We mould housings, gears and seals for other firms' floor-care appliances, and now want a finished product of our own for electrical retailers.
We need a robot that vacuums and mops, with a dock that charges it and empties its dust.

1. Volume is 60,000 sets a year. Factory cost is to be at most 90 euros a set.
2. The robot must pass under furniture with 110 mm clearance and measure at most 380 mm across, soft bristles apart. It must turn round in a narrow passage.
3. The dock stands against a wall within 320 mm width, 360 mm depth and 350 mm height, lid shut.
4. Robot and dock together weigh at most 6.5 kg.
5. It cleans in ordered lanes, also in the dark, sweeps along walls, finds its dock and stops at stairs.
6. It crosses 20 mm door thresholds, the usual limit in barrier-free homes, and drives at 0.25 m/s or more.
7. One charge lasts 90 minutes at low suction. Full suction is at least 3,500 Pa.
8. It carries 300 ml of dust and 200 ml of water. No water may run out while it stands still. The dock's bag holds at least 2 litres.
9. The dock is rated 230 V, 950 W, double insulated to EN 60335, and takes our stocked two-pole C17 cord. A blocked dust path must not damage it.
10. The robot's top takes a 50 N press from a hand.
11. Users change brushes, cloth, filter, bag and battery at home with one small screwdriver at most.

We run injection presses, a tool room, milling and turning, stamping, wire and tube bending, die cutting, printing, welding and board assembly. Suppliers offer die casting, extrusion, blow moulding, thermoforming, rubber, sintering, plating, fasteners, motors, sensors and batteries.

# The design

**Turning room and the space behind the robot**

The narrow passage decides the plan shape. A square-fronted body at the allowed 380 mm would swing its corners at 190 × √2 = 269 mm and need about 540 mm to turn. A round body turns in its own width, so I take a 167 mm radius, with the two drive wheels on the cross axis and a caster ahead. What it loses in corners, a side brush of 77 mm radius recovers by reaching 44 mm past the rim.

Ordered lanes in the dark rule out a camera. A gyroscope and wheel counts alone would drift, so a bought laser scanner goes on top. Its turret ends 100 mm above the floor, which the furniture limit allows.

The dust box sits in a rear bay with its port facing the dock. Under a hatch in the top it would need a large opening in the deck, which has to take a hand's press. The water tank is welded below it, so both come out in one pull.

For the dock I compare a tower wholly behind the robot with one whose head overhangs it. The head is 168 mm deep. Begun behind the robot, it would end about 343 mm behind the robot's centre, and with the tray's front 36 mm ahead of that centre the dock would be 379 mm deep. Overhanging, the dock is 320 mm deep.

**Keeping the wheels down and the nose down**

I estimate the robot at 2.6 kg, about 2.95 kg loaded. If carpet drag is a quarter of its weight, that is 7 N, or 7 / 2 × 0.034 = 0.12 N·m a wheel. A 5 W motor at 5,600 rpm through 54.8:1 turns the 68 mm tyre at 102 rpm, 0.36 m/s, with 0.47 N·m before losses. I rate the drive at 0.15 N·m.

Each wheel hangs on an arm that is also its gear case and drops 25 mm. A rigid axle would lose grip whenever the belly rides up. The spring pulls 20 N at 18.5 mm from the pivot, which gives 20 × 18.5 / 54.5 = 6.8 N at the tyre. That is less than the wheel's load of about 11 N, so on flat floor the arm stays on its upper stop and the belly keeps its height. The wheel overhangs its 688 ball bearing. With the robot full it carries 14 N, and the bearing sees 14 × 23.9 / 12.9 = 26 N. The outer end of the shaft runs in the acetal cover.

The spur gears alternate acetal and PA6, so no gear meshes with its own material. At the drive's 0.85 N·m peak the last pair carries 0.85 / 0.0188 = 45 N, roughly 52 MPa at the pinion's root. Acetal stands that only briefly, so the controller must cut a jammed wheel.

A full bin lies behind the axle. A steel bar of 50 × 30 × 20 mm, about 0.23 kg, sits 107 mm ahead of it and moves the loaded centre of mass forward by 0.23 × 107 / 2.95 = 8 mm. I estimate that this leaves it only 2 mm ahead of the axle.

For thresholds, the bumper's underside is 20.5 mm above the floor. The heads of its strip's screws hang 0.8 mm lower, at 19.7 mm, so countersunk screws that sink into the strip must replace them before release. Behind it the front sensor's frame and the caster's nose slope at 35 degrees to lift the front.

**Brushing, suction and water**

The main roller lies between the wheels and floats, 5 mm up and 1.6 mm down. It needs about 0.06 N·m in carpet. A 12 W motor at 9,500 rpm through 7.1:1 gives 1,330 rpm and 0.086 N·m before losses, so motor and gears may waste only 30 %. The driven end has a ball bearing and the idle end a bronze bush. The bought side-brush drive gives 2 W at 200 rpm, 0.095 N·m before losses, against about 0.03 needed.

The fan's 48 mm impeller at 32,000 rpm has a rim speed of 80 m/s, and its rating is 4,000 Pa. Four 21700 cells hold 57.6 Wh. Ninety minutes therefore allow 38 W on average, while full suction draws about 6 A and lasts some 40 minutes.

A gravity-fed cloth would go on dripping when parked. A peristaltic pump closes its own hoses when it stops, and drips onto two felt wicks that spread the water along the cloth.

**What 20 kPa does to the dock**

To carry fluff upward I want about 20 m/s in the riser. Through its 30 mm bore that is 707 mm² × 20 m/s = 14 l/s. A 950 W brushless motor would need costly power electronics. The cost aim settles on a mains universal motor switched by a relay, at 950 / 230 = 4.1 A.

With the path blocked I allow for 20 kPa. On the 283 cm² mouth of the bag chamber that is 565 N. The lid is 2.4 mm thick with ribs 11 mm apart, but 23 mm in the middle. As a simple span of 123 mm it sees about 34 MPa there, which leaves ABS little margin. It yields near 40 MPa and should carry about half of that, and even the ribs 11 mm apart see about 24 MPa. Before release all the ribs must therefore be deeper, which costs the bag a little headroom. A pressure sensor stops the motor, and the relay's coil runs through a switch that the bag's card presses.

Tray, floor duct, lower housing, deck and motor can, next to the mains wiring, are ABS V0, and the can leads the motor's exhaust past the boards to the rear slots. The board's layout must keep 8 mm between mains and low voltage.

**Making 60,000 sets**

At this number the housings, gears and seals are moulded. ABS does for most housings. The bumper and turret cap take the knocks and are PC-ABS, and the sensor windows are PC. The chassis needs no slides, which keeps its large tool simple. Hooks on the guard and mop plate stand over windows through which the steel can reach them. Parts with constant section are not moulded: the riser and the roller core are sawn from extruded tube. Gaskets, foam filters, cloth and wicks are die cut. Motors, fan, pump, scanner, sensors, battery and power supply are bought as units.

The robot's wires to the rear run between the roller and the wheel modules, clear of the arms. The leads of laser, buttons and shell have slack to be plugged with the top held 100 mm up, and so have those to the dock's head. The obstacle sensors are plugged through the open front, before the bumper goes on. Hoses stay behind and below the main board.

The caster is pushed into the chassis from below. The rest is filled from above: sensors, weight, roller module, wheel modules, fan and board. Then come the top and the bumper, and from below the battery, guard and side brush. Bin and mop go on last. The dock is built upward from its tray, and its head is assembled apart and screwed down from below.

The guard opens with two latches, which frees the roller. Side brush and battery door use 2.2 mm screws. The cloth peels off, the filter lifts out of the bin, and the bag slides up its tracks. A screwed cover under the tray opens the duct for a clog.

**Check against the brief**

- Volume: not shown. The processes suit 60,000 sets a year, but press hours and assembly time are still to be worked out. Cost: not costed; parts and labour must be added up against the 90 euros before release. The universal motor, the chassis tool without slides and the sawn tubes serve it.
- Robot size: met, 100 mm high and about 343 mm at its longest, over the side brush's rigid arm and the cloth. Turning: met by the round plan, which sweeps about 348 mm with that arm.
- Dock: met, 280 wide, 320 deep and 310 mm high over the pull tab. The inlet faces the wall, so the cord needs an angled connector within the remaining 40 mm.
- Mass: 5.5 kg budgeted, to be weighed.
- Lanes, walls and docking: to be tested. Stairs: to be tested. Three sensors watch the front and sides but none the rear, so it may reverse only over floor that it has just crossed.
- Thresholds: not yet met. The bumper's strip clears 20 mm by 0.5 mm, but its present screw heads miss by 0.3 mm. Climbing is to be tested, since friction alone would need a coefficient of 2.2 at that edge and the tyre's blocks must bite. A tyre gives about 1, and its two rows of blocks are staggered so that a straight edge finds no gap to sink into. Before release the gaps must line up across the tyre, which may cost quiet running on hard floors; rounded edges belong in the test.
- Speed: met, 0.36 m/s at the motor's rated speed.
- Run time: not yet met. Without the fan's 3 A the robot still draws about 3 A at its rated loads, and these 43 W alone exceed the 38 W. It needs 5 Ah cells, which allow 48 W, and a slower roller at low suction; the draw is then to be measured. Suction: 4,000 Pa by the fan's rating, to be tested at the mouth.
- Dust: met, about 370 ml. Water: met, about 240 ml after baffles and finger hold. Bag: met, 2.4 litres. Standing leakage: to be tested.
- Mains: 230 V is met. The motor alone takes 950 W and the 24 W power supply adds to that while it charges, so the input is to be measured against the rating's tolerance. The C18 inlet takes a C17 cord; whether the stocked one has the angled connector is to be checked. EN 60335 is to be tested. Blocked path: not yet met, since all the lid's present ribs see more than the 20 MPa that ABS should carry. The whole head is to be tested with the deeper ones.
- Hand press: to be tested on turret cap and deck. By calculation the cap's roof sinks about 1.7 mm of its 2 mm gap.
- Home service: met with one small screwdriver.

The model printed below still has the hanging screw heads, the shallower lid ribs, the staggered tyre blocks and the 4 Ah cells. Two more weak spots are mine. The 2 mm balance margin with a full bin must be weighed. The parked caster stands 2 mm below the tyres, before the tray, so the robot leans 1 degree forward and the port seal and contacts must take that up. With the port 161 mm behind the axle and the caster's roller 109 mm ahead, the port rises 2 × 161 / 109 = 3 mm. That puts the top of its flap at 61.2 mm, above the seal's opening, which ends at 58.9 mm. The seal's lip must therefore be moulded 3 mm higher, and whether it then closes round the flap is to be tested.

design.py (build123d, millimetres) builds the pieces and their assembly, and ends with product, the parts list, where each made piece names the folder of its shop programs. Its other words: bodies: what moves as one, the first standing still; joins: how the copies of a body hold; joints: a tree, each at 0 in the pose drawn; stops: copies that meet at the end of a range; couples: gears, screws, belts and cables; springs: their two ends; cables: drawn only; order: each copy with the way it comes from, and how far; show: about six seconds of the product at work; bends: pressed aside as the other moves; limbs: a latch, tab or flap that bends as part of its piece; yearly: how many are made in a year; spec: the ratings, loads, sizes and flows of such a product; drives: what moves each axis; tools: tool points with their payload. Part 1 of 5:

FILE: design.py
"""Robot vacuum and mop, parked in its self-emptying dock. The origin is on the floor under the robot's centre; it faces -y and its left is +x."""
import functools
import math

from build123d import *


# Mouldings and their screws
WALL = 2.2
DRAFT = 1
RIB_DRAFT = 0.6
PILOT, CLEAR, BOSS = 2.3, 3.2, 6.2  # for 2.9 thread-forming screws
SMALL_PILOT, SMALL_CLEAR, SMALL_BOSS = 1.75, 2.5, 4.8  # for 2.2 thread-forming screws
BARB = 0.5
LEAD_IN = 0.4  # chamfer at the mouth of a seat
TIGHT, GRIP, EASE = 0.03, 0.2, 0.04  # on the diameter: a press fit, its crush ribs or knurl, and the play of a glued seat
LIP = (0.7, 5.5)  # thickness and length of the edge of a seal, which folds at a few newtons
SIDES = (1, -1)  # left, right

# Robot: levels and skin
GROUND = 2  # the plane of tyres, caster, brushes and cloth, and the top of the dock's tray
BELLY = 13
FLOOR = BELLY + WALL
LEDGE = 25.2  # the bumper's strip slides under it
SEAM = 31.5  # chassis to upper shell
DECK_UNDER, DECK = 75, 77
RIM_FOOT, RIM_TOP = 80.3, 83.3
BODY_R, BODY_DRAFT = 167, 2
NOSE_R = 154.7  # chassis behind the bumper
CLIMB = 35  # slope of the faces that lift the nose onto a threshold
SPLIT_Y = 14.5  # where the rear shell begins
PLATE_R, PLATE_UNDER, PLATE_TOP = 149, 80.6, 82.6
PLATE_HOOKS = [(126, 15, 0), (-126, 15, 180), (22, -135, -90), (-22, -135, -90), (86, 106, 90), (-86, 106, 90)]  # x, y, facing
SHELL_SCREWS = [(s * x, y) for x, y in ((50.5, -139.5), (81.5, -64), (85, 116)) for s in SIDES]
VENT_D, VENT_Y, VENT_Z, VENT_STEP, VENT_RISE, VENT_COLUMNS, VENT_ROWS = 2.2, 42, 43.5, 3.5, 5, 14, 7
RECEIVER_X, RECEIVER_Y, RECEIVER_Z = 19, 161.5, 77.6  # docking receivers, in line with the dock's two beams
THUMB_X, THUMB_TOP = 14, 80.2  # scoop over the bin's latch
CONTACT_X, CONTACT_Z = 85.5, 44  # charging contacts
PAD_ANGLE, PAD_R, PAD_WIDE, PAD_T, PAD_GAP, PAD_LEGS = 60, 167.5, 20, 0.5, 3.4, (20, 10)  # charging pads

# Bumper
BUMPER_AT = (0, -2)
BUMPER_FOOT, BUMPER_END, BUMPER_WALL, BUMPER_TRAVEL = 24.8, 10, 2.8, 3.5
FLANGE_UNDER = 79
WINDOW_END, WINDOW_Z, WINDOW_T = -9, (44.5, 72), 1.5
STRIP_R, STRIP_UNDER = 152.5, 22.5
STRIP_SCREW_R, STRIP_SCREW_ANGLES = 160.8, [-90 + s * a for a in (17.6, 52.5, 86) for s in SIDES]
BUMPER_BOSS_TOP = 32.5
GUIDE_X, GUIDE_Y, BUMPER_SWAY = 152.8, (-4, 4), 3  # blocks on the strip that stop the bumper; ramps let it give sideways and centre it again
GUIDE_REACH = 160  # cheeks over the strip, which hold the far block at full sway
BUMPER_SPRING_X, BUMPER_SPRING_Y, BUMPER_SPRING_Z = 34, (-159, -139), 37
BUMP_SWITCH_R, BUMP_SWITCH_ANGLES = 150.8, (-52, -128)
EYE_R, EYE_Z, EYE_ANGLES = 147, 58, (-78, -102, -40, -140, -170)  # obstacle and wall sensors
CLIFF_R, CLIFF_ANGLES, CLIFF_SIZE, CLIFF_Z, CLIFF_SEAT = 147.5, (-90, -28, -152), (7.5, 28), (19, 26), 20.2
CLIFF_LIFTS, CLIFF_RAMP_TOP = (2.5, 0, 0), STRIP_UNDER + 0.5  # the front window lies higher, behind a ramp on its frame

# Turret and buttons
TURRET_AT, TURRET_R, TURRET_SKIRT, TURRET_TOP, TURRET_RING_R = (0, -36), 36.3, 93.5, 102, 39.2
TURRET_POSTS = (-90, 30, 150)
TURRET_EAR_R, TURRET_EAR_T = 43.5, 1.5
LASER_R, LASER_BASE, LASER_BELT_Z, LASER_PULLEY, LASER_PULLEY_R, BELT_D = 31.5, (63, 69), 72, (50, 0), 5.2, 1.6
LASER_EARS = [(x, y) for x in (25, -25) for y in (32, -32)]  # from the turret's axis
BUTTON_X, BUTTON_Y, BUTTON_D = 12.5, -97, 18.6
KEY_BOARD, KEY_BOARD_Z, KEY_BOARD_T, KEY_SCREW_X = (62, 20), 70.3, 1.2, 26
TACT_H, TACT_TRAVEL, BUTTON_PLAY = 4.3, 0.25, 0.4

# Wheel modules; an arm's own z runs outboard from its inner face, its x from pivot to axle
TRACK, TYRE_D, TYRE_WIDE, TYRE_BLOCKS, RIM_D = 219, 68, 18, 16, 58
AXLE_Z = GROUND + TYRE_D / 2
WHEEL_GEARS = [(0.5, 12, 42), (0.6, 12, 48), (0.8, 12, 47)]  # module, pinion, wheel; the first stage spur
SHIFT, BACKLASH = 0.3, 0.2  # in modules
GEAR_X = [sum(m * (a + b) / 2 for m, a, b in WHEEL_GEARS[:k]) for k in range(4)]
ARM_LENGTH = GEAR_X[3]
ARM_X, PIVOT_Z, ARM_DROP = 122, 44, 28.5  # 25 mm at the tyre
PIVOT_Y = -math.sqrt(ARM_LENGTH**2 - (PIVOT_Z - AXLE_Z) ** 2)
ARM_SLOPE = math.degrees(math.asin((PIVOT_Z - AXLE_Z) / ARM_LENGTH))
ARM_NOSE_R, ARM_TAIL_R, ARM_WALL, ARM_DEEP, COVER_T = 15.5, 22, 1.7, 10.6, 1.6
SLEEVE_R, TRUNNION_D = 14.4, 8  # the arm swings on the end of its motor sleeve and on a trunnion of its cover, with the spring between them
NEAR, FAR = (2.6, 6.2), (6.6, 10.2)  # the two planes of gears
ARM_SCREWS = [(-12.2, 0), (38.8, 16.6), (38.8, -16.6)]
WHEEL_MOTOR = dict(d=24.4, length=30.8, boss=6.2, shaft=2, reach=8, screws=8.5)  # size 370
LUG, LUG_T = (4, 29.6), 3.4  # half width and height of the spring's lug
WHEEL_SPRING_Z, WHEEL_SPRING_END = 62.5, 32
WELL_X, WELL_Y, WELL_STEP = (99.1, 136.5), (-47.5, 42), (124, 25)
CARRIER_X, CARRIER_Y, CARRIER_TOP, CRADLE_X = (97.1, 138.8), (-73.5, 44.2), 74, 111.6
CARRIER_SCREWS = [(92, -35), (143.5, -15), (92, 51)]
CARRIER_PEGS, PEG_D = [(92.6, -27.5), (143.5, -23)], 2.5
DROP_SWITCH_AT, SWITCH_PEGS, SWITCH_T = (129.6, -31), (3.25, -3.25), 5.8
SWITCH_TAGS = (-5.08, 0, 5.08)  # from the lever's hinge: common, normally open, normally closed

# Caster and side brush
CASTER_AT, CASTER_WELL_D, CASTER_ROOF, CASTER_TRAIL, CASTER_ROLLER = (0, -118), 48, 31, 9, (22, 24)
CASTER_STEM, CASTER_GUIDE_TOP = (5, 25.5, 46), 42.8  # diameter, foot, top
CASTER_SOLE_R = 17  # about the roller's middle; ahead of it the body rises as a ramp
BRUSH_AT, BRUSH_R, BRUSH_HUB_D, BRUSH_POSE, BRUSH_ARM_R, BRUSH_DROOP = (-103, -86), 77, 28, -54, 40, 7.3
TUFT_ROOT = 3.6
BRUSH_MOTOR_AT, BRUSH_SEAT, BRUSH_EARS = (-80, -100), 24, [(-70, -115), (-86, -77.5)]

# Main roller
ROLLER_X, ROLLER_Y, ROLLER_R, ROLLER_LENGTH, BLADE_LENGTH = 5.25, 5, 19, 147.5, 141.5
ROLLER_Z = GROUND + ROLLER_R
CORE_D, CORE_BORE, CHEVRON, TUFT_STEP, TUFT_HOLE = 18, 8, 24, 5, 2  # the rows sweep +-CHEVRON degrees
CAP_PEG, CAP_PEG_R = (2.5, 4), 6.5  # diameter and depth of the holes that key the end caps
SQUARE, SQUARE_PLAY, SQUARE_FLANKS, SQUARE_END = 9, 0.35, (5.9, 8.9), 11.4  # the roller's drive, from the end of its core
ROLLER_GEARS = [(0.8, 12, 46), (0.8, 14, 26)]
DRIVE_X = [sum(m * (a + b) / 2 for m, a, b in ROLLER_GEARS[:k]) for k in range(3)]
DRIVE_FACE, DRIVE_LEAN, DRIVE_DEEP = -76, 25, 12.2  # gear case: its face, its lean to the rear, its depth
DRIVE_NEAR, DRIVE_FAR = (2.6, 7), (7.5, 11.6)
DRIVE_EARS, DRIVE_SCREWS = [(50.2, 14.8), (39.2, -19)], [(0, 15.2), (0, -15.6)]
ROLLER_MOTOR = dict(d=27.7, length=37.8, boss=10, shaft=2.3, reach=10.6, screws=8)  # size 385
HOOD_X, HOOD_R, THROAT_X, THROAT_TOP = (-75.8, 88.2), 23.7, 22, 58
FLOAT_Y, FLOAT_Z, FLOAT_X, FLOAT_RANGE, FLOAT_DROP = 46, 29.3, 78, 7, 2.2  # at the roller 5 mm up and 1.6 down
GUARD_X, GUARD_Y, GUARD_Z = (-91.5, 96.3), (-19.5, 46), (5, 7.2)
MOUTH_X, MOUTH_Y, WIRE_X = (-71, 82), (-9.5, 19.5), (35.25, -24.75)
LATCH_X, REAR_HOOK_X = (78, -72), (60, -58)
ROLLER_BAY_X, ROLLER_BAY_Y = (-92.7, 96.9), (-22.2, 36.5)
LIP_PEGS = [ROLLER_X + k * 35 for k in range(-2, 3)]

# Battery, board and fan
DOOR_X, DOOR_Y, DOOR_T, DOOR_SCREWS = (-61.5, -6), (-112, -22.4), 2, [(-10.5, -39), (-10.5, -91.5)]
BATTERY_X, BATTERY_Y, BATTERY_ROOF, CELL = (-60.3, -15.3), (-99, -24.4), 59.6, (21.3, 73)  # 2 x 2 cells 21700 and their board
DOOR_TONGUES, COUPLER_AT, COUPLER, COUPLER_SEAT = (-42, -80), (-43.5, -105.5), (12.7, 6.9), 44  # the battery is lifted out on its leads and then unplugged
NICHE_WIDE = 33  # room for finger and thumb beside its plug
WEIGHT_AT, WEIGHT, WEIGHT_Z, WEIGHT_SCREW_X, WEIGHT_SEAT = (52.5, -107), (50, 30, 20), 23.5, 14, 3  # it keeps the nose down against a full tank and bin
LABEL_X, LABEL_Y = (-2, 59), (-91.5, -26.5)
BOARD_X, BOARD_Y, BOARD_Z, BOARD_T = 78, (-131, -77), 64.7, 1.6
BOARD_SCREWS = [(48, -84), (15, -124), (-15, -124)]
BOARD_PEG, BOARD_PEG_D = (-48, -84), 2.2  # over the battery the board lies on a peg, so that no screw points at a cell
PLUGS = {  # on the main board: the middle of each mouth and the way that it faces
    "battery": (-61, BOARD_Y[1] + 1.3, 90), "roller": (-38, BOARD_Y[1], 90), "laser": (38, BOARD_Y[1], 90), "buttons": (12, BOARD_Y[1], 90), "eyes": (0, BOARD_Y[0], -90),
    "left wheel": (BOARD_X, -119, 0), "fan": (BOARD_X, -101, 0), "left shell": (BOARD_X, -86, 0), "left sensors": (57, BOARD_Y[0], -90),
    "right wheel": (-BOARD_X, -119, 180), "pump": (-BOARD_X, -102, 180), "right shell": (-BOARD_X, -87, 180), "right sensors": (-57, BOARD_Y[0], -90),
}
SPEAKER_R, SPEAKER_ANGLE, SPEAKER_FOOT = 149, 156, 50  # its fin, behind the right vent
FAN_AT, FAN_R, FAN_Z, FAN_EARS, FAN_SCREW_Y = (106, 78), 29, (36.5, 58), [(98, 111), (130, 54)], 29
IMPELLER_D = 48  # 80 m/s at its rim
DUCT_HALF, DUCT_Z, DUCT_MOUTH, DUCT_SILL = 19, (60, 74), 74.5, (87, 61.4)
PUMP_AT, PUMP_Z, PUMP_D, DRIP_AT, WATER_AT = (-108, 78), 32, 20, (78.5, 58.5), (-38, 19.3)  # a drip on each side
PUMP_BARBS = [(-5, 0), (3.5, 4), (3.5, -4)]  # inlet and two outlets
SOCKET_BARB, SOCKET_LONG, SOCKET_R, SOCKET_NECK = 5.7, 8.1, 4, 3.2  # ahead of the bay
HALL_AT = [(-60, 39.4), (-84, 84)]  # sensors for bin and mop

# Bin, tank and mop
BAY_X, BAY_Y, BAY_FLOOR_END = 72, 44.2, 116
BIN_X, BIN_Y, BIN_R, BIN_FACET, BIN_WALL = 71.7, 44.6, 165.3, 161, 2
TANK_TOP, BIN_RIM, BIN_TOP = 34, 71, 72
BIN_HOOKS, BIN_LEDGE = [((s * x, y), facing) for x, y, facing in ((45, BIN_Y - 0.9, 90), (21, BIN_FACET + 0.9, -90)) for s in SIDES], 65
PORT_X, PORT_Z, FLAP_STUD_X, FLAP_STUD_Z, FLAP_STUD_D = 16, (37.5, 52), 11, 55.5, 2.4
BIN_MAGNET_AT, BIN_MAGNET_TOP = (HALL_AT[0][0], BIN_Y + 5.4), FLOOR + 3.3  # in a dry pocket under the tank
FILTER_Y, FILTER_FOOT, FILTER_SEAL = (48.8, 156.8), 38, (5, 3)  # the cassette's frame, and width and thickness of its foam
FILTER_X, FILLER_AT, FILLER_D, PLUG_HIGH, VALVE_D = (32, 42), (-50, 122), 12, 3.7, 2
BIN_LATCH_Y, BIN_LATCH_Z, BIN_CATCH_Y, BIN_TAIL, TUB_Z = 118, 70.3, 146, (150, 65.7), 60
BIN_GRIP = (22, 147, 28.5)  # half width, front and roof of the finger hold under the tank
MOP_X, MOP_Y, MOP_R, MOP_AT, CLOTH_T, MOP_Z = 143, 50, 166, (0, 5), 3, 6
MOP_HOOK, TAPE_AT = (84, 70), [(s * x, y) for x, y in ((62, 122), (112, 76)) for s in SIDES]
WICK = (90, 6, 6)

# Dock
DOCK_X, DOCK_Y, DOCK_NOSE, DOCK_CORNER, DOCK_WALL = 138.5, (113, 281), 45, 53, 2.4
TRAY_UNDER, TRAY_FRONT = 0.3, -36
WAIST, SLEEVE_Z, LOWER_DRAFT = 128, (130, 295), 0.55
CHEEK_R, CHEEK_Y, HOLLOW_Y = 40, 160, 174.5  # front of the lower housing
WING_TOP = [(213, 39), (160, 38), (135, 35.5), (112, 31.5), (99, 21)]
PANE_END, PANE_Z, PANE_T = 205, 62, 1.3
GRIP_Y, GRIP_Z = (122, 160), 14
LIGHT_Z = 142
LID_X, LID_Y, LID_NOSE, LID_CORNER, LID_Z, LID_OPEN = 129.3, (122.5, 271), 38, 45, (296, 300), 100
HINGE_X, HINGE_Y, HINGE_Z, HINGE_GAP, HINGE_WIDE, KNUCKLE_R = 55, 265.5, 294.85, 7.75, 12.5, 2.65
LID_STOP_Z = 290.5  # where the open lid's lip meets the chamber
LID_CATCH, LID_CATCH_WIDE, LID_CATCH_BEND = (129.4, 285), 9, 5
LID_T, LID_RIB_STEP = 2.4, 11  # lid and chamber bear the 20 kPa of a blocked port
TAB_Y, TAB_WIDE, TAB_T = 140, 20, 0.8
CHAMBER_X, CHAMBER_Y, CHAMBER_CORNER, CHAMBER_Z, CHAMBER_FLANGE, CHAMBER_WALL = 120.8, (131.2, 259.8), 32.6, 172, 292.3, 2.8
MOTOR_AT, MOTOR_FAN, MOTOR_BODY = (-66, 220), (108, 135, 167), (76, 58)  # diameter and levels
CAN_R, CAN_FOOT, CAN_X, CAN_END, CAN_SCREWS = 43.2, 52, (-92, -32), 276.3, [(-8, 200), (-22, 264), (-124, 216)]  # the motor's exhaust duct
MOTOR_FILTER_AT, MOTOR_FILTER, FENCE_D = (-66, 205), (82, 2, 8), 80.4  # its diameter, and its levels over the chamber's floor
BAG_RIB, GRILLE_TOP, SUCTION_SENSOR_AT = 3, 14, (22, 190)  # the bag stands off walls, floor and filter
RISER_AT, RISER_D, RISER_TOP = (88, 214), 34, 222
PLINTH_TOP, FLUE_HALF, FLUE_MOUTH, FLUE_TOP = 34.3, 22, 178, 60.7
FLUE_SCREWS = [(42, 186), (42, 242), (-17, 238)]
HATCH_X, HATCH_R, HATCH_SCREWS = 8, 14, [(115, 214), (29, 185), (27, 242.5)]  # a clog is cleared from below
KERB, KERB_Y, KERB_FLARE = (2, 1.4), (-29, -6, 14), 8  # they funnel the tyres onto their places
SEAL_X, SEAL_Z = 23, (32.5, 60.5)
ELBOW_FACE, ELBOW_Z, ELBOW_EAR, ELBOW_MOUTH = 66, 244, (90, 27), 37
COLLAR_X, COLLAR_HALF, COLLAR_T, COLLAR_BORE = 60.9, 30, 2.4, 29  # the bag's card
TRAY_POSTS, TRAY_POST_TOP = [(s * x, y) for x, y in ((113, 186), (115, 246)) for s in SIDES], 119
DECK_POSTS, DECK_POST_TOP = [(-98, 150), (98, 150), (15, 244), (-2, 160)], 163
FEET, FOOT_SEAT = [(s * x, y) for x, y in ((120, 143), (50, 263)) for s in SIDES], 3
SUPPLY_AT, SUPPLY, SUPPLY_Z = (-64, 226), (66, 44), 11.5
SUPPLY_SCREWS = [(SUPPLY_AT[0] + a * (SUPPLY[0] / 2 - 4), SUPPLY_AT[1] + b * (SUPPLY[1] / 2 - 4)) for a in SIDES for b in SIDES]
DOCK_BOARD_AT, DOCK_BOARD, DOCK_BOARD_Z = (22, 222), (89, 60), 69.5
DOCK_BOARD_SCREWS = [(-9, 198), (-6, 228), (60, 198), (60, 229)]
DOCK_PLUGS = {"mains": (50, 252, 90), "supply feed": (6, 252, 90), "motor": (28, 246), "supply": (-16, 208.5), "contacts": (60, 207.5), "light": (50, 196), "head": (38, 196)}
BAFFLE_X, BAFFLE_TOP = RECEIVER_X - 1.5, 81  # they give each beam a sharp inner edge
TERMINAL_PITCH = 7.5
INLET_AT, INLET_SIZE, EXHAUST_X, EXHAUST_Z = (68, 30), (27.4, 19.8), [-83 + 6 * k for k in range(8)], (61, 118)
PLUNGER_COLLAR_Y, PLUNGER_SEAT_Y, PLUNGER_OUT = 169.5, 186, 3.5


# Outlines

def polar(r, angle, about=(0, 0)):
    return about[0] + r * math.cos(math.radians(angle)), about[1] + r * math.sin(math.radians(angle))


def swung(point, angle, about=(0, 0)):
    """A point turned about another."""
    u, v = point[0] - about[0], point[1] - about[1]
    return polar(math.hypot(u, v), math.degrees(math.atan2(v, u)) + angle, about)


def disc(d, at=(0, 0)):
    return Face(Wire.make_circle(d / 2, Plane((*at, 0))))


def outline(*corners):
    """A closed outline. A corner is (x, y) or (x, y, radius); [x, y] is a point on an arc between its neighbours."""
    edges = []
    for k, corner in enumerate(corners):
        after, beyond = corners[(k + 1) % len(corners)], corners[(k + 2) % len(corners)]
        if isinstance(corner, tuple):
            edges.append(Edge.make_three_point_arc(corner[:2], tuple(after), beyond[:2]) if isinstance(after, list) else Edge.make_line(corner[:2], after[:2]))
    face = Face(Wire(edges))
    for x, y, r in (c for c in corners if len(c) == 3 and c[2]):
        face = face.fillet_2d(r, [face.vertices().sort_by_distance((x, y, 0))[0]])
    return face if face.normal_at().Z > 0 else -face


def rect(x0, x1, y0, y1, r=0):
    return outline((x0, y0, r), (x1, y0, r), (x1, y1, r), (x0, y1, r))


def patch(length, width, at=(0, 0), angle=0, r=0):
    return Pos(*at) * Rot(0, 0, angle) * rect(-length / 2, length / 2, -width / 2, width / 2, r)


def hull(a, ra, b, rb):
    """Two circles and their outer tangents."""
    way = math.degrees(math.atan2(b[1] - a[1], b[0] - a[0]))
    spread = math.degrees(math.acos((ra - rb) / math.dist(a, b)))
    return outline(polar(ra, way + spread, a), list(polar(ra, way + 180, a)), polar(ra, way - spread, a), polar(rb, way - spread, b), list(polar(rb, way, b)), polar(rb, way + spread, b))


def arch(centre, r, foot):
    """A notch with a round end about centre and flanks that open toward the level foot."""
    x, y = centre
    way, flare = math.copysign(1, y - foot), abs(y - foot) * 0.03
    return outline((x - r - flare, foot), (x - r, y + way * 0.03 * r), [x, y + way * r], (x + r, y + way * 0.03 * r), (x + r + flare, foot))


def ribbed(d, tip, ribs, at=(0, 0)):
    """A circle with crush ribs or a straight knurl, which stand out or in to the diameter tip."""
    half = math.degrees(3 * abs(tip - d) / 2 / d)
    return outline(*[kind(polar(size / 2, 360 * k / ribs + turn, at)) for k in range(ribs) for kind, size, turn in ((tuple, d, -half), (tuple, tip, 0), (tuple, d, half), (list, d, 180 / ribs))])


def ribbed_seat(d, ribs, at=(0, 0)):
    return ribbed(d - TIGHT, d - GRIP, ribs, at)


def ribbed_peg(d, ribs, at=(0, 0)):
    return ribbed(d + TIGHT, d + GRIP, ribs, at)


def toothed(module, teeth, shift, phase=0):
    """A gear of 20 degrees, with a tooth at the angle phase; each flank is an arc through three points of its involute."""
    press, pitch = math.radians(20), module * teeth / 2
    base, tip, root = pitch * math.cos(press), pitch + module * (1 + shift), pitch - module * (1.25 - shift)
    involute = lambda a: math.tan(a) - a
    half = lambda r: math.degrees((math.pi / 2 + 2 * shift * math.tan(press) - BACKLASH / 2) / teeth + involute(press) - involute(math.acos(min(base / r, 1))))
    foot = base if base > root + module / 4 else root
    flank = [(tuple, root)] * (foot > root) + [(tuple, foot), (list, (foot + tip) / 2), (tuple, tip)]
    return outline(*[kind(polar(r, phase + 360 * k / teeth + way * half(r))) for k in range(teeth) for way in (-1, 1) for kind, r in flank[::-way]])


def pinion(stage):
    return toothed(stage[0], stage[1], SHIFT)


def gear_wheel(stage):
    """It turns a gap toward its pinion, which lies at -x."""
    return toothed(stage[0], stage[2], -SHIFT, 180 + 180 / stage[2])


def strip_path(start, heading, moves, thickness):
    """Side view of a bent strip. A move is a straight length, or (angle, inside radius) with left turns positive."""
    point, flanks = start, ([], [])
    mark = lambda at, way, kind: [flank.append(kind(polar(thickness / 2, way + turn, at))) for flank, turn in zip(flanks, (90, -90))]
    mark(point, heading, tuple)
    for move in moves:
        if isinstance(move, tuple):
            centre = polar(move[1] + thickness / 2, heading + math.copysign(90, move[0]), point)
            mark(swung(point, move[0] / 2, centre), heading + move[0] / 2, list)
            point, heading = swung(point, move[0], centre), heading + move[0]
        else:
            point = polar(move, heading, point)
        mark(point, heading, tuple)
    return outline(*flanks[0], *flanks[1][::-1])


# Features

def prism(face, z0, z1, lean=0):
    """The outline is true at z0, and its walls lean in toward z1."""
    solid = Solid.extrude(Pos(0, 0, z0) * face.face(), (0, 0, z1 - z0))
    walls = [f for f in solid.faces() if abs(f.center().Z - z0) > 1e-4 and abs(f.center().Z - z1) > 1e-4]
    return solid.draft(walls, Plane((0, 0, z0), z_dir=(0, 0, z1 - z0)), lean) if lean else solid


def dome(face, z0, z1, lean, r):
    """A prism whose end at z1 is rounded."""
    solid = prism(face, z0, z1, lean)
    return solid.fillet(r, solid.faces().sort_by(Axis.Z, reverse=z1 > z0)[0].edges())


def along_x(face, x0, x1, lean=0):
    """An outline in (y, z), drawn out along x."""
    return Plane.YZ * prism(face, x0, x1, lean)


def along_y(face, y0, y1, lean=0):
    """An outline in (x, z), drawn out along y."""
    return Plane.XZ * prism(face, -y0, -y1, lean)


def turned(*profile, at=(0, 0), start=0, sweep=360):
    """A profile in (r, z), revolved."""
    return Pos(*at) * Rot(0, 0, start) * Solid.revolve(Plane.XZ * outline(*profile), sweep, Axis.Z)


def several(items):
    return list(items) if isinstance(items, list) else [items]


def pad(faces, z0, z1, lean=0):
    add([prism(face, z0, z1, lean) for face in several(faces)])


def pocket(faces, z0, z1, lean=0):
    cut([prism(face, z0, z1, lean) for face in several(faces)])


def cut(solids):
    add(solids, mode=Mode.SUBTRACT)


def keep(solid):
    add(solid, mode=Mode.INTERSECT)


def discs(d, places):
    return [disc(d, at) for at in places]


def lead_in(d, places, z, way):
    """Chamfers the mouths of holes that open at the level z, toward way."""
    cut([turned((0, z - way * (LEAD_IN + 0.15)), (d / 2 - 0.15, z - way * (LEAD_IN + 0.15)), (d / 2 + LEAD_IN, z), (0, z), at=at, start=7) for at in several(places)])


def hook(at, facing, root, catch, width, thick=1.3, barb=BARB, ramp=0):
    """A snap hook: its stem runs from the level root past the level catch; at is the middle of the face that carries the barb. With a ramp, a pull undoes it."""
    way = math.copysign(1, catch - root)
    nose, tip = [(0, catch), (barb, catch + way * ramp), (barb, catch + way * (ramp + 0.4))] if barb else [], catch + way * (ramp + 2.4)
    profile = outline((-thick - 0.4, root), (-0.2 if barb else 0, root), *nose, (-0.4 if barb else 0, tip), (-thick, tip))
    return Pos(*at) * Rot(0, 0, facing) * along_y(profile, -width / 2, width / 2)


def stud_head(d, at, seat, way):
    """The barbed head of a rubber stud that is pulled through a hole of diameter d."""
    return turned((0, seat), (d / 2 + BARB, seat), (d / 2 + BARB, seat + way * 0.3), (d / 2 - 0.2, seat + way * 1.3), (0, seat + way * 1.3), at=at)


def skin_r(z):
    """Radius of the robot's side at a height."""
    return BODY_R - (z - SEAM) * math.tan(math.radians(BODY_DRAFT))


def skin(inset, at=(0, 0)):
    """All that lies within the robot's side, less inset."""
    return turned((0, 0), (skin_r(0) - inset, 0), (skin_r(100) - inset, 100), (0, 100), at=at, start=90)


# Robot: body

def well_outline(side, grow=0):
    (x0, x1), (y0, y1), (xs, ys) = WELL_X, WELL_Y, WELL_STEP
    corners = [(x0 - grow, y0), (xs, y0), (xs + 7, y0 - 6), (x1 + grow, y0 - 6), (x1 + grow, ys + grow), (xs + grow, ys + grow), (xs + grow, y1 + grow), (x0 - grow, y1 + grow)]
    return outline(*[(side * x, y, 1.5) for x, y in corners])


def cliff_outline(angle, grow=0):
    return patch(CLIFF_SIZE[0] + 2 * grow, CLIFF_SIZE[1] + 2 * grow, polar(CLIFF_R, angle), angle, 2 + grow)


def door_outline(grow=0):
    return rect(DOOR_X[0] - grow, DOOR_X[1] + grow, DOOR_Y[0] - grow, DOOR_Y[1] + 5 * grow) - disc(CASTER_WELL_D + 2 * (2.4 - grow), CASTER_AT)


def chassis_bowl(inset):
    """The chassis' underside, less inset: a narrow bevelled nose behind the bumper, a wide tail under the shell."""
    low, top = BELLY + inset, SEAM + 20 * inset
    nose = turned((0, low), (136 - inset / 3, low, 10), (147.5 - inset, 21.5 + inset / 2), (148 - inset, LEDGE + inset), (NOSE_R - 0.2 - inset, LEDGE + inset), (NOSE_R - inset + inset * 0.6, top), (0, top), start=90)
    tail = turned((0, low), (140 - inset / 4, low, 10), (164 - inset, 23.5 + inset * 0.7, 4), (165.5 - inset + inset * 3.7, top), (0, top), start=-90)
    front = rect(-200, 200, -200, SPLIT_Y + inset)
    return nose + (tail - prism(front, 0, 100, DRAFT))


WEIGHT_SCREWS = [(WEIGHT_AT[0] + s * WEIGHT_SCREW_X, WEIGHT_AT[1]) for s in SIDES]
DRIPS = [(s * DRIP_AT[0], DRIP_AT[1]) for s in SIDES]

def make_chassis():
    caster_top, lining = CASTER_ROOF + WALL, chassis_bowl(1.6)
    switch_seats = [swung((BUMP_SWITCH_R, y), a) for a in BUMP_SWITCH_ANGLES for y in SWITCH_PEGS]
    socket_back, shell_seats = (WATER_AT[0], BAY_Y - SOCKET_LONG), SHELL_SCREWS[2:]
    back, deep = GUIDE_Y[1] + BUMPER_TRAVEL, GUIDE_X - 0.2 - BUMPER_SWAY
    guide = [(GUIDE_X - 0.2, GUIDE_Y[0]), (170, GUIDE_Y[0]), (170, back), (deep, back), (deep, GUIDE_Y[0] + BUMPER_SWAY)]
    pushed_in = disc(2 * (BODY_R - BUMPER_WALL), (BUMPER_AT[0], BUMPER_AT[1] + BUMPER_TRAVEL))
    ramp_top = (-CLIFF_R - CLIFF_SIZE[0] / 2 - 2.2, CLIFF_RAMP_TOP)
    with BuildPart() as inner:  # what stands on the bevel
        pad([well_outline(s, 2.5) & rect(-200, 200, -38, 200) for s in SIDES], BELLY, SEAM, RIB_DRAFT)
        pad([rect(s * (BAY_X - 1), s * (BAY_X + 2.7), BAY_Y - 2.6, 143) for s in SIDES], BELLY, DECK_UNDER - 0.5, RIB_DRAFT)
        pad([rect(s * (BAY_X - 1), s * (BAY_X + 2.5), 140, 150) for s in SIDES], BELLY, SEAM, RIB_DRAFT)
        pad(discs(10.8, SHELL_SCREWS), BELLY, SEAM, RIB_DRAFT)
        pad(discs(BOSS, [(s * x, y) for x, y in CARRIER_SCREWS for s in SIDES]), SEAM, BELLY, -RIB_DRAFT)
        pad(discs(BOSS, FAN_EARS), FAN_Z[0], BELLY, -RIB_DRAFT)
        pad(discs(4.6, [(s * x, y) for x, y in CARRIER_PEGS for s in SIDES]), SEAM, BELLY, -RIB_DRAFT)
        pad([rect(s * (CARRIER_X[1] - 1.7), s * (CARRIER_X[1] + 0.3), PIVOT_Y - 1.2, PIVOT_Y + 3.8) for s in SIDES], PIVOT_Z - 2.5, BELLY, -RIB_DRAFT)  # under the arms' trunnions
        pad([*discs(BOSS, WEIGHT_SCREWS), *[patch(WEIGHT[0] - 12, 1.4, (WEIGHT_AT[0] - 3, WEIGHT_AT[1] + s * 11)) for s in SIDES]], WEIGHT_Z, BELLY, -RIB_DRAFT)
        pad([cliff_outline(a, 1.8) for a in CLIFF_ANGLES], CLIFF_Z[1], BELLY, -DRAFT)
        pad(disc(CASTER_WELL_D + 2 * WALL, CASTER_AT), BELLY, caster_top, DRAFT)
        pad([Rot(0, 0, a) * patch(8, 2.6, (BUMP_SWITCH_R + 1, y)) for a in BUMP_SWITCH_ANGLES for y in SWITCH_PEGS], SEAM, BELLY, -RIB_DRAFT)
        pad([rect(s * (GUIDE_X - BUMPER_SWAY - 2.2), s * GUIDE_REACH, GUIDE_Y[0] - WALL, back + WALL) for s in SIDES], SEAM, LEDGE, -RIB_DRAFT)
        pad([patch(PUMP_D + 5, 2, (PUMP_AT[0], PUMP_AT[1] + y)) for y in (10, -14)], BELLY, PUMP_Z, RIB_DRAFT)
        for y in (BUMPER_SPRING_Y[1] + 1, BUMPER_SPRING_Y[1] - 5):  # seat and saddle of the bumper's springs
            pad([patch(9.5, 2, (s * BUMPER_SPRING_X, y)) for s in SIDES], BUMPER_SPRING_Z + 3, BELLY, -RIB_DRAFT)
    with BuildPart() as chassis:
        add(chassis_bowl(0))
        pad([cliff_outline(a, 2.2) for a in CLIFF_ANGLES], LEDGE + 0.5, CLIFF_Z[0], DRAFT)
        pad(disc(BRUSH_HUB_D + 2, BRUSH_AT), BELLY, LEDGE + 0.5, -DRAFT)
        cut(chassis_bowl(WALL))
        pocket(disc(BRUSH_HUB_D - 2.4, BRUSH_AT), FLOOR, SEAM, -DRAFT)
        add([part for solid in inner.part.solids() for part in (solid & lining).solids()])
        # cheeks of the bumper's guides, and the stops that take a knock off its switches
        pad([rect(s * (NOSE_R - 1), s * GUIDE_REACH, GUIDE_Y[0] - WALL, back + WALL) for s in SIDES], SEAM, LEDGE, RIB_DRAFT)
        pad([Rot(0, 0, a) * rect(NOSE_R - 1, BODY_R, y - WALL / 2, y + WALL / 2) & pushed_in for a in BUMP_SWITCH_ANGLES for y in SWITCH_PEGS], SEAM, LEDGE, RIB_DRAFT)
        # what stands on the flat floor
        pad(rect(-BAY_X, BAY_X, BAY_Y - 2.5, BAY_Y + 1), BELLY + 1, 33, RIB_DRAFT)
        pad(rect(DOOR_X[0] - 2, DOOR_X[1] + 2, DOOR_Y[0] - 2, ROLLER_BAY_Y[0] + 1), BELLY + 1, FLOOR + DOOR_T)
        pad(rect(BATTERY_X[0] - WALL, BATTERY_X[1] + WALL, BATTERY_Y[0] - WALL, BATTERY_Y[1] + WALL, 5), BELLY + 1, BATTERY_ROOF + WALL, RIB_DRAFT)
        pad([rect(-14, x + 2.4, y - 2.4, y + 2.4, 1) for x, y in DOOR_SCREWS], FLOOR, 23, RIB_DRAFT)
        pad([disc(23, (x, ROLLER_BAY_Y[0])) for x in LATCH_X], BELLY + 1, 32, DRAFT)
        pad([rect(s * (CARRIER_X[0] - 0.3), s * (WELL_X[0] + 0.3), CARRIER_Y[0], -36) for s in SIDES], BELLY + 1, SEAM, RIB_DRAFT)
        pad([rect(s * CARRIER_X[0], s * WELL_X[0], PIVOT_Y - 13.5, PIVOT_Y + 13.5) for s in SIDES], SEAM - 1, 36, RIB_DRAFT)
        pad([rect(s * (CRADLE_X - 0.2), s * (CRADLE_X + 2.3), PIVOT_Y - 13.5, WELL_Y[0] - 1) for s in SIDES], BELLY + 1, 36, RIB_DRAFT)
        pad([rect(s * (FLOAT_X + 1.9), s * (FLOAT_X + 4.9), FLOAT_Y - 5, FLOAT_Y + 5) for s in SIDES], SEAM, BELLY + 1, -RIB_DRAFT)
        pad(discs(BOSS, BRUSH_EARS), BRUSH_SEAT, BELLY + 1.5, -RIB_DRAFT)
        pad(disc(10, CASTER_AT), CASTER_GUIDE_TOP, caster_top - 1, -RIB_DRAFT)
        pad([patch(BOSS, 1.4, BOARD_PEG, a) for a in (0, 90)], BOARD_Z, BATTERY_ROOF + 1, -RIB_DRAFT)
        add(dome(disc(BOARD_PEG_D, BOARD_PEG), BATTERY_ROOF + 1, BOARD_Z + BOARD_T - 0.1, RIB_DRAFT, LEAD_IN))
        pad(disc(7, BOARD_SCREWS[0]), BOARD_Z, BELLY + 1, -2.5)
        pad(discs(7, BOARD_SCREWS[1:]), BOARD_Z, caster_top - 1, -1.5)
        pad(discs(3.4, DRIPS), FLOOR - 1, FLOOR + 7, 2)
        pad(patch(NICHE_WIDE + 2 * WALL, 14.4, COUPLER_AT, r=2), COUPLER_SEAT, BELLY + 1, -RIB_DRAFT)
        pad([patch(72, 1.5, (34, y)) for y in (-40, -56, -72)] + [patch(1.5, 46, (x, -56)) for x in (6, 34, 62)], FLOOR - 1, FLOOR + 7, DRAFT)  # ribs
        # openings and pockets
        pocket([well_outline(s) for s in SIDES], BELLY - 1, PIVOT_Z, -RIB_DRAFT)
        pocket(rect(*ROLLER_BAY_X, *ROLLER_BAY_Y, 1.5), BELLY - 1, BOARD_Z, -RIB_DRAFT)
        cut(prism(rect(-BAY_X, BAY_X, BAY_Y, 200), BELLY - 1, DECK, -RIB_DRAFT) - prism(rect(-100, 100, 0, BAY_FLOOR_END), BELLY - 1, FLOOR, 20))
        cut(along_x(rect(FAN_AT[1] - DUCT_HALF - 2.3, FAN_AT[1] + DUCT_HALF + 2.3, 55.5, 90), BAY_X - 1, BAY_X + 4) & prism(patch(20, 2 * DUCT_HALF + 4, (BAY_X, FAN_AT[1])), 55.5, 80, -RIB_DRAFT))
        pocket([disc(19, (x, ROLLER_BAY_Y[0])) for x in LATCH_X], BELLY - 1, 30, DRAFT)  # finger room at the guard's latches
        pocket(door_outline(0.3), BELLY - 1, BELLY + DOOR_T)
        pocket(rect(*BATTERY_X, *BATTERY_Y, 3), BELLY, BATTERY_ROOF, RIB_DRAFT)
        pocket(rect(COUPLER_AT[0] - NICHE_WIDE / 2, COUPLER_AT[0] + NICHE_WIDE / 2, COUPLER_AT[1] - 5, BATTERY_Y[0] + 4, 1), COUPLER_SEAT - WALL, BELLY + 1, -RIB_DRAFT)  # niche of the battery's plug
        pocket(patch(COUPLER[0] + 0.2, COUPLER[1] + 0.2, COUPLER_AT), COUPLER_SEAT - WALL - 1, COUPLER_SEAT + 1)
        pocket([rect(DOOR_X[0] - 3.5, BATTERY_X[0] + 1, y - 5.3, y + 5.3) for y in DOOR_TONGUES], BELLY + DOOR_T, BOARD_Z, -RIB_DRAFT)  # for the door's tongues
        pocket(rect(LABEL_X[0] - 0.5, LABEL_X[1] + 0.5, LABEL_Y[0] - 0.5, LABEL_Y[1] + 0.5, 4.5), BELLY - 1, BELLY + 0.4)
        cut(turned((17, BELLY - 1), (40, BELLY - 1), (40, BELLY - 0.1), (34, BELLY + 0.8), (17, BELLY + 0.8), at=BRUSH_AT, start=-50, sweep=170))  # dish round the side brush
        pocket(disc(CASTER_WELL_D, CASTER_AT), BELLY - 1, CASTER_ROOF, DRAFT)
        for a, lift in zip(CLIFF_ANGLES, CLIFF_LIFTS):
            pocket(cliff_outline(a), CLIFF_SEAT + lift, caster_top + 1, -RIB_DRAFT)
            pocket(cliff_outline(a, -0.6), CLIFF_SEAT + lift + 1, BELLY)
        cut(along_x(outline(polar(-1, -CLIMB, ramp_top), polar(10, -CLIMB, ramp_top), (ramp_top[0], BELLY)), -CLIFF_SIZE[1], CLIFF_SIZE[1]))  # ramp of the front window's frame
        pocket([rect(s * ARM_X, s * (WELL_X[1] - 1.5), -59.5, -46) for s in SIDES], CLIFF_SEAT + 0.5, SEAM - 1, -RIB_DRAFT)  # room for the dropped arms
        pocket([outline(*[(s * x, y) for x, y in guide]) for s in SIDES], BUMPER_FOOT, SEAM + 1, RIB_DRAFT)
        cut([along_x(disc(2 * SLEEVE_R + 0.3, (PIVOT_Y, PIVOT_Z)), s * 95, s * 116) for s in SIDES])
        cut([along_x(disc(TRUNNION_D + 0.2, (PIVOT_Y, PIVOT_Z)), s * WELL_X[1], s * (CARRIER_X[1] + 2)) for s in SIDES])
        cut([along_x(arch((FLOAT_Y, FLOAT_Z), 2.15, SEAM + 1), s * (FLOAT_X + 1), s * (FLOAT_X + 6)) for s in SIDES])
        cut([along_y(arch((s * BUMPER_SPRING_X, BUMPER_SPRING_Z), 2.8, 45), BUMPER_SPRING_Y[1] - 7, BUMPER_SPRING_Y[1] - 3) for s in SIDES])
        cut(along_y(arch((PUMP_AT[0], PUMP_Z), PUMP_D / 2, 40), PUMP_AT[1] - 17, PUMP_AT[1] + 13))
        cut(along_y(arch(WATER_AT, SOCKET_NECK, 40), BAY_Y - 4, BAY_Y + 2))
        pad(patch(13, 4, (WATER_AT[0], socket_back[1] - 1), r=1), BELLY, FLOOR)
        pocket(patch(7.4, 1.7, polar(0.65, 90, socket_back)), BELLY - 1, FLOOR + 1)
        add(hook(socket_back, 90, FLOOR - 1, WATER_AT[1] + SOCKET_R, 6, 1.8, 0.8))  # it backs the water socket and holds it down
        pad([rect(s * 58, s * 61, BAY_Y - 1, BIN_Y + 0.17) for s in SIDES], FLOOR - 1, FLOOR + 3, RIB_DRAFT)  # stops of the bin
        pocket(discs(6.8, SHELL_SCREWS), BELLY - 1, SEAM - WALL, RIB_DRAFT)
        pocket(disc(7.4, BOARD_SCREWS[0]), BELLY - 1, BOARD_Z - 7, 2.3)
        pocket(discs(5, BOARD_SCREWS[1:]), CASTER_ROOF - 1, BOARD_Z - 7, 1.5)
        pocket([patch(2.4, 8.4, (s * (MOP_HOOK[0] - 1.1), MOP_HOOK[1])) for s in SIDES], BELLY - 1, FLOOR + 1)
        # holes
        pocket(discs(CLEAR, SHELL_SCREWS), SEAM - 3, SEAM + 1)
        pocket(discs(PILOT, [(s * x, y) for x, y in CARRIER_SCREWS for s in SIDES]), SEAM + 1, SEAM - 8)
        pocket(discs(PILOT, FAN_EARS), FAN_Z[0] + 1, 21)
        pocket(discs(PILOT, WEIGHT_SCREWS), WEIGHT_Z + 1, FLOOR + 0.8)
        pocket(discs(PILOT, BRUSH_EARS), BRUSH_SEAT + 1, FLOOR + 0.3)
        pocket(discs(SMALL_PILOT, BOARD_SCREWS), BOARD_Z + 1, BOARD_Z - 7.5)
        pocket(discs(SMALL_PILOT, DOOR_SCREWS), BELLY, 21.5)
        pocket(disc(CASTER_STEM[0] + 0.2, CASTER_AT), CASTER_GUIDE_TOP + 1, CASTER_ROOF - 1, -RIB_DRAFT / 6)
        pocket(disc(10.4, BRUSH_AT), BELLY - 1, FLOOR + 1)
        pocket(discs(1.4, DRIPS), BELLY - 1, FLOOR + 8)
        pad([ribbed_peg(2, 4, at) for at in switch_seats], SEAM - 1, SEAM + 5)  # pegs of the bump switches
        add([turned((3.7, SEAM), (5, SEAM), (4.95, SEAM + 1.8), (4.15, SEAM + 1.8), (3.75, SEAM + 1), at=at) for at in shell_seats])  # collars that locate the shell's posts
        add([turned((0, SEAM), (PEG_D / 2, SEAM), (PEG_D / 2, SEAM + WALL), (PEG_D / 2 - LEAD_IN, SEAM + WALL + 1), (0, SEAM + WALL + 1), at=(s * x, y)) for x, y in CARRIER_PEGS for s in SIDES])
    return chassis.part


def make_counterweight():
    """A length of flat bar, counterbored for its screws."""
    with BuildPart() as weight:
        pad(patch(*WEIGHT[:2]), 0, WEIGHT[2])
        cut([turned((0, -1), (CLEAR / 2, -1), (CLEAR / 2, WEIGHT_SEAT - 0.7), (3, WEIGHT_SEAT + 0.15), (3, WEIGHT[2] + 1), (0, WEIGHT[2] + 1), at=(s * WEIGHT_SCREW_X, 0)) for s in SIDES])
    return weight.part


def vent_pins(side, d=VENT_D):
    places = [(VENT_Y + c * VENT_STEP, VENT_Z + (r + c % 2 / 2) * VENT_RISE) for c in range(VENT_COLUMNS) for r in range(VENT_ROWS - c % 2)]
    return [along_x(disc(d, (y, z)), side * (math.sqrt(skin_r(z) ** 2 - y * y) - 4.5), side * 170) for y, z in places]


def receiver_pins():
    return [along_y(disc(3 + EASE, (s * RECEIVER_X, RECEIVER_Z)), RECEIVER_Y - 0.5, 170) for s in SIDES]


def rim_profile():
    """The dished rim that shell and bumper share, from the side over the crest to the top plate."""
    return (skin_r(RIM_TOP), RIM_TOP, 3), (160, RIM_TOP, 4), (152, RIM_FOOT)


TURRET_EARS = [polar(TURRET_EAR_R, a + 60, TURRET_AT) for a in TURRET_POSTS]


def make_upper_shell(sides=True):
    front = prism(rect(-200, 200, -200, SPLIT_Y + 0.3), SEAM - 1, 90, -RIB_DRAFT)
    laser_ears = [(TURRET_AT[0] + x, TURRET_AT[1] + y) for x, y in LASER_EARS]
    key_screws = [(s * KEY_SCREW_X, BUTTON_Y) for s in SIDES]
    pads = [90 + s * (PAD_ANGLE - 90) for s in SIDES]
    stop_y, stop_z = swung((ROLLER_Y - 1.2, THROAT_TOP), -FLOAT_RANGE, (FLOAT_Y, FLOAT_Z))
    with BuildPart() as shell:
        add(turned((0, DECK_UNDER), (150.2, DECK_UNDER), (150.4, RIM_FOOT - 2.1), (152.4, RIM_FOOT - 2.1), (160.4, RIM_TOP - WALL), (skin_r(RIM_TOP - WALL) - WALL, RIM_TOP - WALL, 1), (BODY_R - WALL, SEAM), (BODY_R, SEAM),
                   *rim_profile(), (148.2, RIM_FOOT), (148, DECK), (0, DECK), start=-90) - front)
        add(turned((0, DECK_UNDER), (154, DECK_UNDER), (153.8, FLANGE_UNDER - 0.2), (152, FLANGE_UNDER - 0.2), (151.8, DECK), (0, DECK), start=90) & front)  # the bumper's flange rides on this rim
        pocket(rect(-BAY_X - 0.3, BAY_X + 0.3, 120, 200), DECK_UNDER - 0.3, SEAM - 1, -RIB_DRAFT)  # the bin's doorway
        pocket(rect(-THUMB_X, THUMB_X, 160.5, 200), THUMB_TOP, DECK_UNDER - 1, -10)
        pad([patch(PAD_GAP, PAD_WIDE + 2.4, polar(PAD_R - PAD_GAP / 2, a), a) - disc(2 * skin_r(SEAM) - WALL) for a in pads], SEAM, SEAM + PAD_LEGS[0] + 1, RIB_DRAFT)
        pocket([patch(8, PAD_WIDE + 0.4, polar(BODY_R - 1, a), a) for a in pads], SEAM - 1, SEAM + PAD_T + 0.8)
        pocket([patch(3, PAD_WIDE + 0.4, polar(PAD_R - 4.3, a), a) for a in pads], SEAM, SEAM + PAD_LEGS[1] + 3, RIB_DRAFT)
        # posts, bosses and fins under the deck
        pad(discs(7.2, SHELL_SCREWS), SEAM, DECK_UNDER + 1, -DRAFT)
        pad(discs(BOSS, laser_ears), LASER_BASE[1], DECK_UNDER + 1, -RIB_DRAFT)
        pad(discs(SMALL_BOSS, TURRET_EARS + key_screws), KEY_BOARD_Z + KEY_BOARD_T, DECK_UNDER + 1, -RIB_DRAFT)
        pad([patch(1.8, 10, polar(EYE_R - 2, a), a) for a in EYE_ANGLES], EYE_Z - 4, DECK_UNDER + 1, -RIB_DRAFT)
        pad(patch(1.4, 12, polar(SPEAKER_R - 0.7, SPEAKER_ANGLE), SPEAKER_ANGLE), SPEAKER_FOOT, DECK_UNDER + 1, -RIB_DRAFT)
        pad(patch(1.8, 6, (12, stop_y + 1.5)), stop_z, DECK_UNDER + 1, -RIB_DRAFT)  # stops the roller's float
        pad(patch(BOSS, 1.8, BOARD_PEG), BOARD_Z + BOARD_T + 0.1, DECK_UNDER + 1, -RIB_DRAFT)  # keeps the main board on its peg
        pocket(discs(5.4, SHELL_SCREWS), DECK + 3, SEAM + 9.5, 1.2)
        pocket(discs(PILOT, SHELL_SCREWS), SEAM - 1, SEAM + 10)
        pocket(discs(PILOT, laser_ears), LASER_BASE[1] - 1, DECK + 1)
        pocket(discs(SMALL_PILOT, TURRET_EARS + key_screws), KEY_BOARD_Z, DECK + 1)
        pocket([disc(2 * LASER_R + 4, TURRET_AT), *discs(10, [(s * BUTTON_X, BUTTON_Y) for s in SIDES]), rect(-8, 8, BIN_CATCH_Y - 7.5, BIN_CATCH_Y + 0.2)], DECK_UNDER - 1, DECK + 1)
        pocket([patch(2.6, 10.4, polar(-1.2, facing, (x, y)), facing) for x, y, facing in PLATE_HOOKS], DECK_UNDER - 1, DECK + 1)
        if sides:
            cut(vent_pins(1) + vent_pins(-1) + receiver_pins())
    return shell.part


def make_top_plate(sides=True):
    buttons = [(s * BUTTON_X, BUTTON_Y) for s in SIDES]
    with BuildPart() as plate:
        add(turned((0, PLATE_UNDER), (PLATE_R, PLATE_UNDER), (PLATE_R - 0.1, PLATE_TOP, 1.6), (0, PLATE_TOP)))
        pad([disc(231.2) - disc(228.8), disc(99.2, TURRET_AT) - disc(96.8, TURRET_AT)], PLATE_UNDER + 0.5, DECK, RIB_DRAFT)  # ribs that stand on the deck
        add([hook((x, y), facing, PLATE_UNDER + 0.5, DECK_UNDER - 0.05, 10, 1.1, BARB if sides else 0) for x, y, facing in PLATE_HOOKS])
        pocket(hull(buttons[0], 12, buttons[1], 12), PLATE_TOP + 1, PLATE_TOP - 0.4)
        pocket([disc(2 * TURRET_RING_R + 0.6, TURRET_AT), *discs(BUTTON_D + 0.5, buttons)], PLATE_UNDER - 1, PLATE_TOP + 1)
    return plate.part


def make_turret_cap():
    with BuildPart() as cap:
        add(turned((0, TURRET_TOP), (TURRET_R - 0.3, TURRET_TOP, 3.5), (TURRET_R, TURRET_SKIRT), (TURRET_R - 2, TURRET_SKIRT), (TURRET_R - 2.3, TURRET_TOP - 2, 1.5), (0, TURRET_TOP - 2), at=TURRET_AT, start=90))
        add(turned((TURRET_R + 0.9, DECK), (TURRET_RING_R, DECK), (TURRET_RING_R - 0.1, PLATE_TOP + 0.4, 0.8), (TURRET_R + 0.7, PLATE_TOP + 0.4), at=TURRET_AT, start=60))
        posts = turned((TURRET_R - 1.4, DECK), (TURRET_R + 0.9, DECK), (TURRET_R + 0.7, PLATE_TOP + 0.4), (TURRET_R, TURRET_SKIRT), (TURRET_R - 2, TURRET_SKIRT), at=TURRET_AT, start=90)
        add([posts & prism(patch(10, 9, polar(TURRET_R, a, TURRET_AT), a), TURRET_SKIRT, DECK, RIB_DRAFT) for a in TURRET_POSTS])
        pad([hull(ear, 3, polar(TURRET_RING_R - 1, a + 60, TURRET_AT), 4) - disc(2 * TURRET_RING_R - 2, TURRET_AT) for ear, a in zip(TURRET_EARS, TURRET_POSTS)], DECK, DECK + TURRET_EAR_T)
        pocket(discs(SMALL_CLEAR, TURRET_EARS), DECK - 1, DECK + 3)
    return cap.part


def make_button():
    r, foot, brim = BUTTON_D / 2, KEY_BOARD_Z + KEY_BOARD_T + TACT_H, PLATE_UNDER - BUTTON_PLAY
    with BuildPart() as button:
        add(turned((0, foot), (1.4, foot), (1.5, PLATE_TOP - 1.5), (r - 1.4, PLATE_TOP - 1.5), (r - 1.3, brim - 1.2), (r + 1.1, brim - 1.2), (r + 1.1, brim), (r, brim), (r - 0.05, PLATE_TOP + 0.2, 0.6), (0, PLATE_TOP + 0.2)))
    return button.part


def bumper_window_room(grow=0):
    """The window's recess, out through the bumper's skin."""
    z0, z1 = WINDOW_Z[0] - grow, WINDOW_Z[1] + grow
    return along_x(outline((-260, z0), (WINDOW_END + grow, z0, 8), (WINDOW_END + grow - 0.5, z1, 5), (-260, z1)), -260, 260) - skin(WINDOW_T, BUMPER_AT)


def eye_holes(way):
    """Openings behind the window, each on its sensor's axis, that are cored from the front (way 0), the left (1) or the right (-1)."""
    angles = [a for a in EYE_ANGLES if round(0.7 * math.cos(math.radians(a))) == way]
    reach = lambda a: skin_r(EYE_Z) - (WINDOW_T + BUMPER_WALL) / 2 + BUMPER_AT[1] * math.sin(math.radians(a))
    return [Pos(*polar(reach(a), a)) * Rot(0, 0, -90 + way * 90) * along_x(patch(12, 8, (0, EYE_Z), r=2), -11, 8) for a in angles]


def bumper_bosses():
    return [hull(polar(STRIP_SCREW_R, a, BUMPER_AT), SMALL_BOSS / 2, polar(170, a, BUMPER_AT), 1) for a in STRIP_SCREW_ANGLES]


def make_bumper(sides=True):
    ends = prism(rect(-200, 200, BUMPER_END, 200), BUMPER_FOOT, 90, -RIB_DRAFT)
    screws = [polar(STRIP_SCREW_R, a, BUMPER_AT) for a in STRIP_SCREW_ANGLES]
    r_foot, r_top = skin_r(BUMPER_FOOT), skin_r(FLANGE_UNDER)
    with BuildPart() as bumper:
        add(turned((r_foot - BUMPER_WALL, BUMPER_FOOT), (r_foot, BUMPER_FOOT), *rim_profile(), (147, RIM_FOOT), (147, FLANGE_UNDER + 0.2), (r_top - BUMPER_WALL, FLANGE_UNDER), at=BUMPER_AT, start=90) - ends)
        inside = outline((r_foot - BUMPER_WALL, BUMPER_FOOT), (r_top - BUMPER_WALL, FLANGE_UNDER), (BUMPER_WALL - r_top, FLANGE_UNDER), (BUMPER_WALL - r_foot, BUMPER_FOOT))
        cut(along_y(inside, BUMPER_AT[1] + 0.5, BUMPER_END + 1, -RIB_DRAFT))  # the ends are relieved for the mould's lifters
        add(turned((r_foot - 1, BUMPER_FOOT), (r_foot + 1, BUMPER_FOOT), (r_foot + 0.7, 37, 2), (r_foot - 1.3, 41), at=BUMPER_AT, start=90) - prism(rect(-200, 200, 4, 200), BUMPER_FOOT, 50, -10))  # rubbing band
        add([prism(rect(159.4, 170, -0.7, 0.7).moved(Rot(0, 0, a)), SEAM + 1, FLANGE_UNDER + 0.5, -RIB_DRAFT) & skin(2, BUMPER_AT) for a in BUMP_SWITCH_ANGLES])  # they press the switches
        add([prism(boss, BUMPER_FOOT, BUMPER_BOSS_TOP if sides else FLANGE_UNDER + 0.5, -RIB_DRAFT) & skin(2, BUMPER_AT) for boss in bumper_bosses()])
        pocket(discs(SMALL_PILOT, screws), BUMPER_FOOT - 1, BUMPER_BOSS_TOP - 1.2)
        if sides:
            for s in SIDES:  # seats and pegs of the springs
                seat = (s * BUMPER_SPRING_X, BUMPER_SPRING_Z)
                add([along_y(disc(6.5, seat), BUMPER_SPRING_Y[0] - 4.8, BUMPER_SPRING_Y[0], 2), along_y(disc(3.6, seat), BUMPER_SPRING_Y[0] - 1, BUMPER_SPRING_Y[0] + 4, 3)])
            cut([bumper_window_room(0.15), *eye_holes(0), *eye_holes(1), *eye_holes(-1)])
    return bumper.part


def make_bumper_window():
    with BuildPart() as window:
        add(bumper_window_room())
        keep(skin(0, BUMPER_AT))
    return window.part


def make_bumper_strip():
    screws = [polar(STRIP_SCREW_R, a, BUMPER_AT) for a in STRIP_SCREW_ANGLES]
    edge = skin_r(BUMPER_FOOT) + 0.6
    with BuildPart() as strip:
        add(turned((STRIP_R, STRIP_UNDER), (edge - 1.2, STRIP_UNDER), (edge, BUMPER_FOOT - 1.1), (edge, BUMPER_FOOT), (STRIP_R, BUMPER_FOOT), at=BUMPER_AT, start=90))
        pocket(rect(-200, 200, BUMPER_END, 200), STRIP_UNDER - 1, BUMPER_FOOT + 1)
        pocket([outline((140, -26), (157.3, -17.5, 3), (157.3, 17.5, 3), (140, 26)).moved(Rot(0, 0, a)) for a in CLIFF_ANGLES], STRIP_UNDER - 1, BUMPER_FOOT + 1)
        pocket(disc(BRUSH_HUB_D + 17, BRUSH_AT), STRIP_UNDER - 1, BUMPER_FOOT + 1)  # it clears the side brush's seat
        pad([rect(s * GUIDE_X, s * (GUIDE_X + 3), *GUIDE_Y) for s in SIDES], BUMPER_FOOT, SEAM - 1.5, RIB_DRAFT)
        pocket(discs(4.8, screws), STRIP_UNDER - 1, STRIP_UNDER + 1)
        pocket(discs(SMALL_CLEAR, screws), STRIP_UNDER, BUMPER_FOOT + 1)
    return strip.part


def make_battery_door():
    x, top = DOOR_X[0], BELLY + DOOR_T
    with BuildPart() as door:
        pad(door_outline(), top, BELLY)
        tongue = outline((x, top - 0.5), (x + 2.6, top - 0.5), (x + 2.4, top + 1.8, 0.8), (x - 2.8, top + 1.8), (x - 2.8, top + 0.05), (x, top + 0.05))
        add([along_y(tongue, y - 5, y + 5) for y in DOOR_TONGUES])  # they carry the edge that has no screws
        pocket(discs(5, DOOR_SCREWS), BELLY - 1, BELLY + 0.9)
        pocket(discs(SMALL_CLEAR, DOOR_SCREWS), BELLY, BELLY + 3)
    return door.part


def make_label():
    with BuildPart() as label:
        pad(rect(*LABEL_X, *LABEL_Y, 4), BELLY + 0.2, BELLY + 0.4)
    return label.part


def make_cliff_window():
    """A pane that lies along y on a ledge of the chassis, with a socket for the sensor."""
    wide, long = CLIFF_SIZE
    with BuildPart() as window:
        pad(patch(wide - EASE, long - EASE, r=2), CLIFF_SEAT, CLIFF_SEAT + 1.4, -RIB_DRAFT)
        pad(patch(wide - 0.2, 19, r=1.5), CLIFF_SEAT + 1, CLIFF_Z[1], RIB_DRAFT)
        pocket(patch(wide - 2.5, 16.6, r=0.5), CLIFF_Z[1], CLIFF_SEAT + 1.4, RIB_DRAFT)
    return window.part


PAD_MOVES = [PAD_LEGS[0] - 1.5, (-90, 1), PAD_GAP - 2.6, (-90, 1), PAD_LEGS[1] - 1.5]
